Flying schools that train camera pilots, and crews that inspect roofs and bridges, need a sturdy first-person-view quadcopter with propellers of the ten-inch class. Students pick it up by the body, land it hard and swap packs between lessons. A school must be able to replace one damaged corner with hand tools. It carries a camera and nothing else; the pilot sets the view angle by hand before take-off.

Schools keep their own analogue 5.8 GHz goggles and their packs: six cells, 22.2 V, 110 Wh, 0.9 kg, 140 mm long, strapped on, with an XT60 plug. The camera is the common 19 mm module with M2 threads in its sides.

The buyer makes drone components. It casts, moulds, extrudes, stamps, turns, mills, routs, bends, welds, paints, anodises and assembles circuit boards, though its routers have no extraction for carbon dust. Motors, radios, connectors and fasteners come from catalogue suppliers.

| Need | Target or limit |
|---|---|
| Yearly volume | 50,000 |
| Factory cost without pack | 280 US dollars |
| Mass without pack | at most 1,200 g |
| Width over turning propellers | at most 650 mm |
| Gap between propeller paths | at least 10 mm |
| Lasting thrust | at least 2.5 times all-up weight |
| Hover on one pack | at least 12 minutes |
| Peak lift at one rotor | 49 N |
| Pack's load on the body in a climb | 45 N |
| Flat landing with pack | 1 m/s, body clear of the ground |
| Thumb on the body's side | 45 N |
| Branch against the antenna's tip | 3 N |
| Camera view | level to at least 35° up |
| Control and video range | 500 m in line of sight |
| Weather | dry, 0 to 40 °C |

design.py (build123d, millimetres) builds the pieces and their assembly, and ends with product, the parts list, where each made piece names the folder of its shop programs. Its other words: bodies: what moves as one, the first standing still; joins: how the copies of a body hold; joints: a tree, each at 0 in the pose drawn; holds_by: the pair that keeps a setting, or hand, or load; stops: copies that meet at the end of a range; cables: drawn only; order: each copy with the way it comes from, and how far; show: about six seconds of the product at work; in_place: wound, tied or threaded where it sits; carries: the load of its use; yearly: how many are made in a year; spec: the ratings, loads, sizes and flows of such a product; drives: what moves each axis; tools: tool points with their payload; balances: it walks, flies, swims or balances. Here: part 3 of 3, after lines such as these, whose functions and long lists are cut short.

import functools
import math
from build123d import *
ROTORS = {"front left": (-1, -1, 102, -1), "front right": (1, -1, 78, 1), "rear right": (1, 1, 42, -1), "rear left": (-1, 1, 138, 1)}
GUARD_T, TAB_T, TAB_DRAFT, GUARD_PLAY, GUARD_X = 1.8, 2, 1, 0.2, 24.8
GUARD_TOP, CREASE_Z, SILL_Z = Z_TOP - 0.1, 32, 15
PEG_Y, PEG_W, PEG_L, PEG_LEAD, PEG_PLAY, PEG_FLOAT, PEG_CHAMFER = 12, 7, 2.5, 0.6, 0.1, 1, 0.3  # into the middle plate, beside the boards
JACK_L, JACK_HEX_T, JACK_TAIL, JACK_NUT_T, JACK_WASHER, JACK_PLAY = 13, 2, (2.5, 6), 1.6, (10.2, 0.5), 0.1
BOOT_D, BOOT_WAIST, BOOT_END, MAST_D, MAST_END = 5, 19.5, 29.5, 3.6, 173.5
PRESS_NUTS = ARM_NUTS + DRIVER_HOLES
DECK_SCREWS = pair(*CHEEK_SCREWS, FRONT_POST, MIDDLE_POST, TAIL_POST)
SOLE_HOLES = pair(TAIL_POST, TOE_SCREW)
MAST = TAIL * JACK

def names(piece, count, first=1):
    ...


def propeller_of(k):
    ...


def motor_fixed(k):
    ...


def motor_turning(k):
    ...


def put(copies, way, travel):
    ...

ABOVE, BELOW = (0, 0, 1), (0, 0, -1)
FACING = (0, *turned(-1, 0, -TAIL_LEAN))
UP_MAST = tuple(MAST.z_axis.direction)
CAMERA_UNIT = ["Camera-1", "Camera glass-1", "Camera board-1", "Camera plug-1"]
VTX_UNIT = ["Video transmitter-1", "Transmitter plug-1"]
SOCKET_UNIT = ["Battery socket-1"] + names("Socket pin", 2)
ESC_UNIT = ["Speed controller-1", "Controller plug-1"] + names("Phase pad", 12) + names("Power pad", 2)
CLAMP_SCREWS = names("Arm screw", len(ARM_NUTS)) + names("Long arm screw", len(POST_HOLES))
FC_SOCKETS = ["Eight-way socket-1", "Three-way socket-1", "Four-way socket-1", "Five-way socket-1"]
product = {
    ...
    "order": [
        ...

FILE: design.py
        {"group": "clamp", "steps": [{"put": ["Middle plate-1"]}, put(names("Press nut", len(PRESS_NUTS)), ABOVE, 10), put(names("Stack screw", 4), BELOW, 30)]},
        put(["@clamp"], ABOVE, 20),
        *[{"group": f"{screw} with washer", "steps": [{"put": [screw]}, put([washer], ABOVE, 25)]} for screw, washer in zip(CLAMP_SCREWS, names("Arm washer", len(CLAMP_SCREWS)))],
        put([f"@{screw} with washer" for screw in CLAMP_SCREWS], BELOW, 30),
        put(names("Middle standoff", 2), ABOVE, 40),  # each is run onto its long screw while the driver holds that
        put(names("Nose screw", 2), BELOW, 30),
        put(names("Front standoff", 2), ABOVE, 40),
        *[put(motor_fixed(k) + motor_turning(k), ABOVE, 30) for k in range(4)],
        put(names("Foot", 4), BELOW, 20),
        put(names("Foot spacer", 16), BELOW, 20),
        put(names("Motor screw", 16), BELOW, 30),
        put(names("Lead cover", 4), ABOVE, 15),  # slid onto the motors' leads, then stuck down
        put(names("Foam pad", 2), ABOVE, 40),
        put(["Receiver-1"], ABOVE, 40),
        put(["Dipole-1"], ABOVE, 20),  # its lead is laid along the open frame and plugged in, before tail and boards go on
        put(names("Tail screw", 2, 5), BELOW, 20),
        put(names("Locknut", 2, 5), ABOVE, 15),
        {"put": ["Cable tie-1"], "in_place": "tied"},
        {"group": "tail", "steps": [{"put": ["Tail housing-1"]}, put(names("Compression limiter", len(SOLE_HOLES)), ABOVE, 10),
                                    {"put": ["Antenna jack-1"], "path": [[-(JACK_L + 1) * v for v in UP_MAST], [25 * v for v in FACING]]},
                                    put(["Jack washer-1"], UP_MAST, 15), put(["Jack nut-1"], UP_MAST, 15),
                                    put(VTX_UNIT, FACING, 20), put(["Transmitter cover-1"], FACING, 15), put(names("Cover screw", 4), FACING, 20)]},
        put(["@tail"], ABOVE, 40),
        put(names("Tail screw", 4), BELOW, 20),
        put(names("Locknut", 2, 7), ABOVE, 15),
        put(names("Tail standoff", 2), ABOVE, 70),
        put(["Socket cradle-1"], ABOVE, 40),  # over the transmitter's harness, which lies between the standoffs
        {"group": "power board", "steps": [{"put": ESC_UNIT}, put(names("Grommet", 4), ABOVE, 12), put(["Capacitor-1"], ABOVE, 15)]},
        put(["@power board"], ABOVE, 40),
        put(SOCKET_UNIT, ABOVE, 40),  # into its cradle; its leads, soldered to it and to the speed controller on the bench, pass the cradle's open front
        {"group": "control board", "steps": [{"put": ["Flight controller-1"]}, put(FC_SOCKETS, ABOVE, 10), put(names("Grommet", 4, 5), ABOVE, 12)]},  # the sockets are reflowed with the board
        put(["@control board"], ABOVE, 30),
        put(names("Locknut", 4), ABOVE, 15),
        {"group": "nose", "steps": [{"put": CAMERA_UNIT}, put(["Camera insert-1"], (1, 0, 0), 15), put(["Camera insert-2"], (-1, 0, 0), 15),
                                    put(["Wave washer-1"], (1, 0, 0), 15), put(["Wave washer-2"], (-1, 0, 0), 15),
                                    put(names("Camera screw", 2), (1, 0, 0), 15), put(names("Camera screw", 2, 3), (-1, 0, 0), 15),
                                    put(["Right cheek-1"], (1, 0, 0), 15), put(["Left cheek-1"], (-1, 0, 0), 15)]},
        put(["@nose"], ABOVE, 45),
        put(names("Nose screw", 2, 3), BELOW, 20),
        put(["Right guard-1", "Left guard-1"], ABOVE, 70),
        put(names("Nose screw", 2, 5), ABOVE, 15),
        {"group": "deck", "steps": [{"put": ["Top plate-1"]}, put(["Side pad-1", "Side pad-2", "Rear pad-1"], ABOVE, 10)]},
        put(["@deck"], ABOVE, 60),
        put(names("Deck screw", len(DECK_SCREWS)), ABOVE, 20),
        put(names("Socket screw", 2), ABOVE, 15),
        put(["Antenna nut-1", "Mast antenna-1"], UP_MAST, 20),
        # Before the propellers go on, the firmware is loaded by USB with its current limits, and the limits, the motors' sense and the stop are tried
        put([propeller_of(k) for k in range(4)], ABOVE, 25),  # each is checked on a balancer first, which is no step of the shop's
        put(names("Propeller nut", 4), ABOVE, 15),
    ],
    "show": [
        {"move": {"camera tilt": 25}, "seconds": 1},
        {"move": {name: 360 for name in ROTORS}, "seconds": 1.5},
        {"move": {name: 3600 for name in ROTORS}, "seconds": 3, "steady": True},
        {"move": {"camera tilt": 0}, "seconds": 0.8},
    ],
    "carries": [{"on": ["Side pad-1", "Side pad-2", "Rear pad-1"], "newtons": 45}],  # the battery in a full climb, at 5 g
    "spec": {"grams": 1070, "volts": 22.2, "loads": [
        {"on": "Motor base-1", "newtons": 49, "way": list(ABOVE)},  # one motor's peak thrust
        {"on": "Right guard-1", "newtons": 45, "way": [-1, 0, 0], "at": [GUARD_X, PEG_Y, CREASE_Z]},  # a thumb, as it is picked up
        {"on": "Mast antenna-1", "newtons": 3, "way": [0, 1, 0], "at": list((MAST * Pos(0, 0, MAST_END)).position)},  # a twig; beyond this the mast's cable bends
    ]},
}
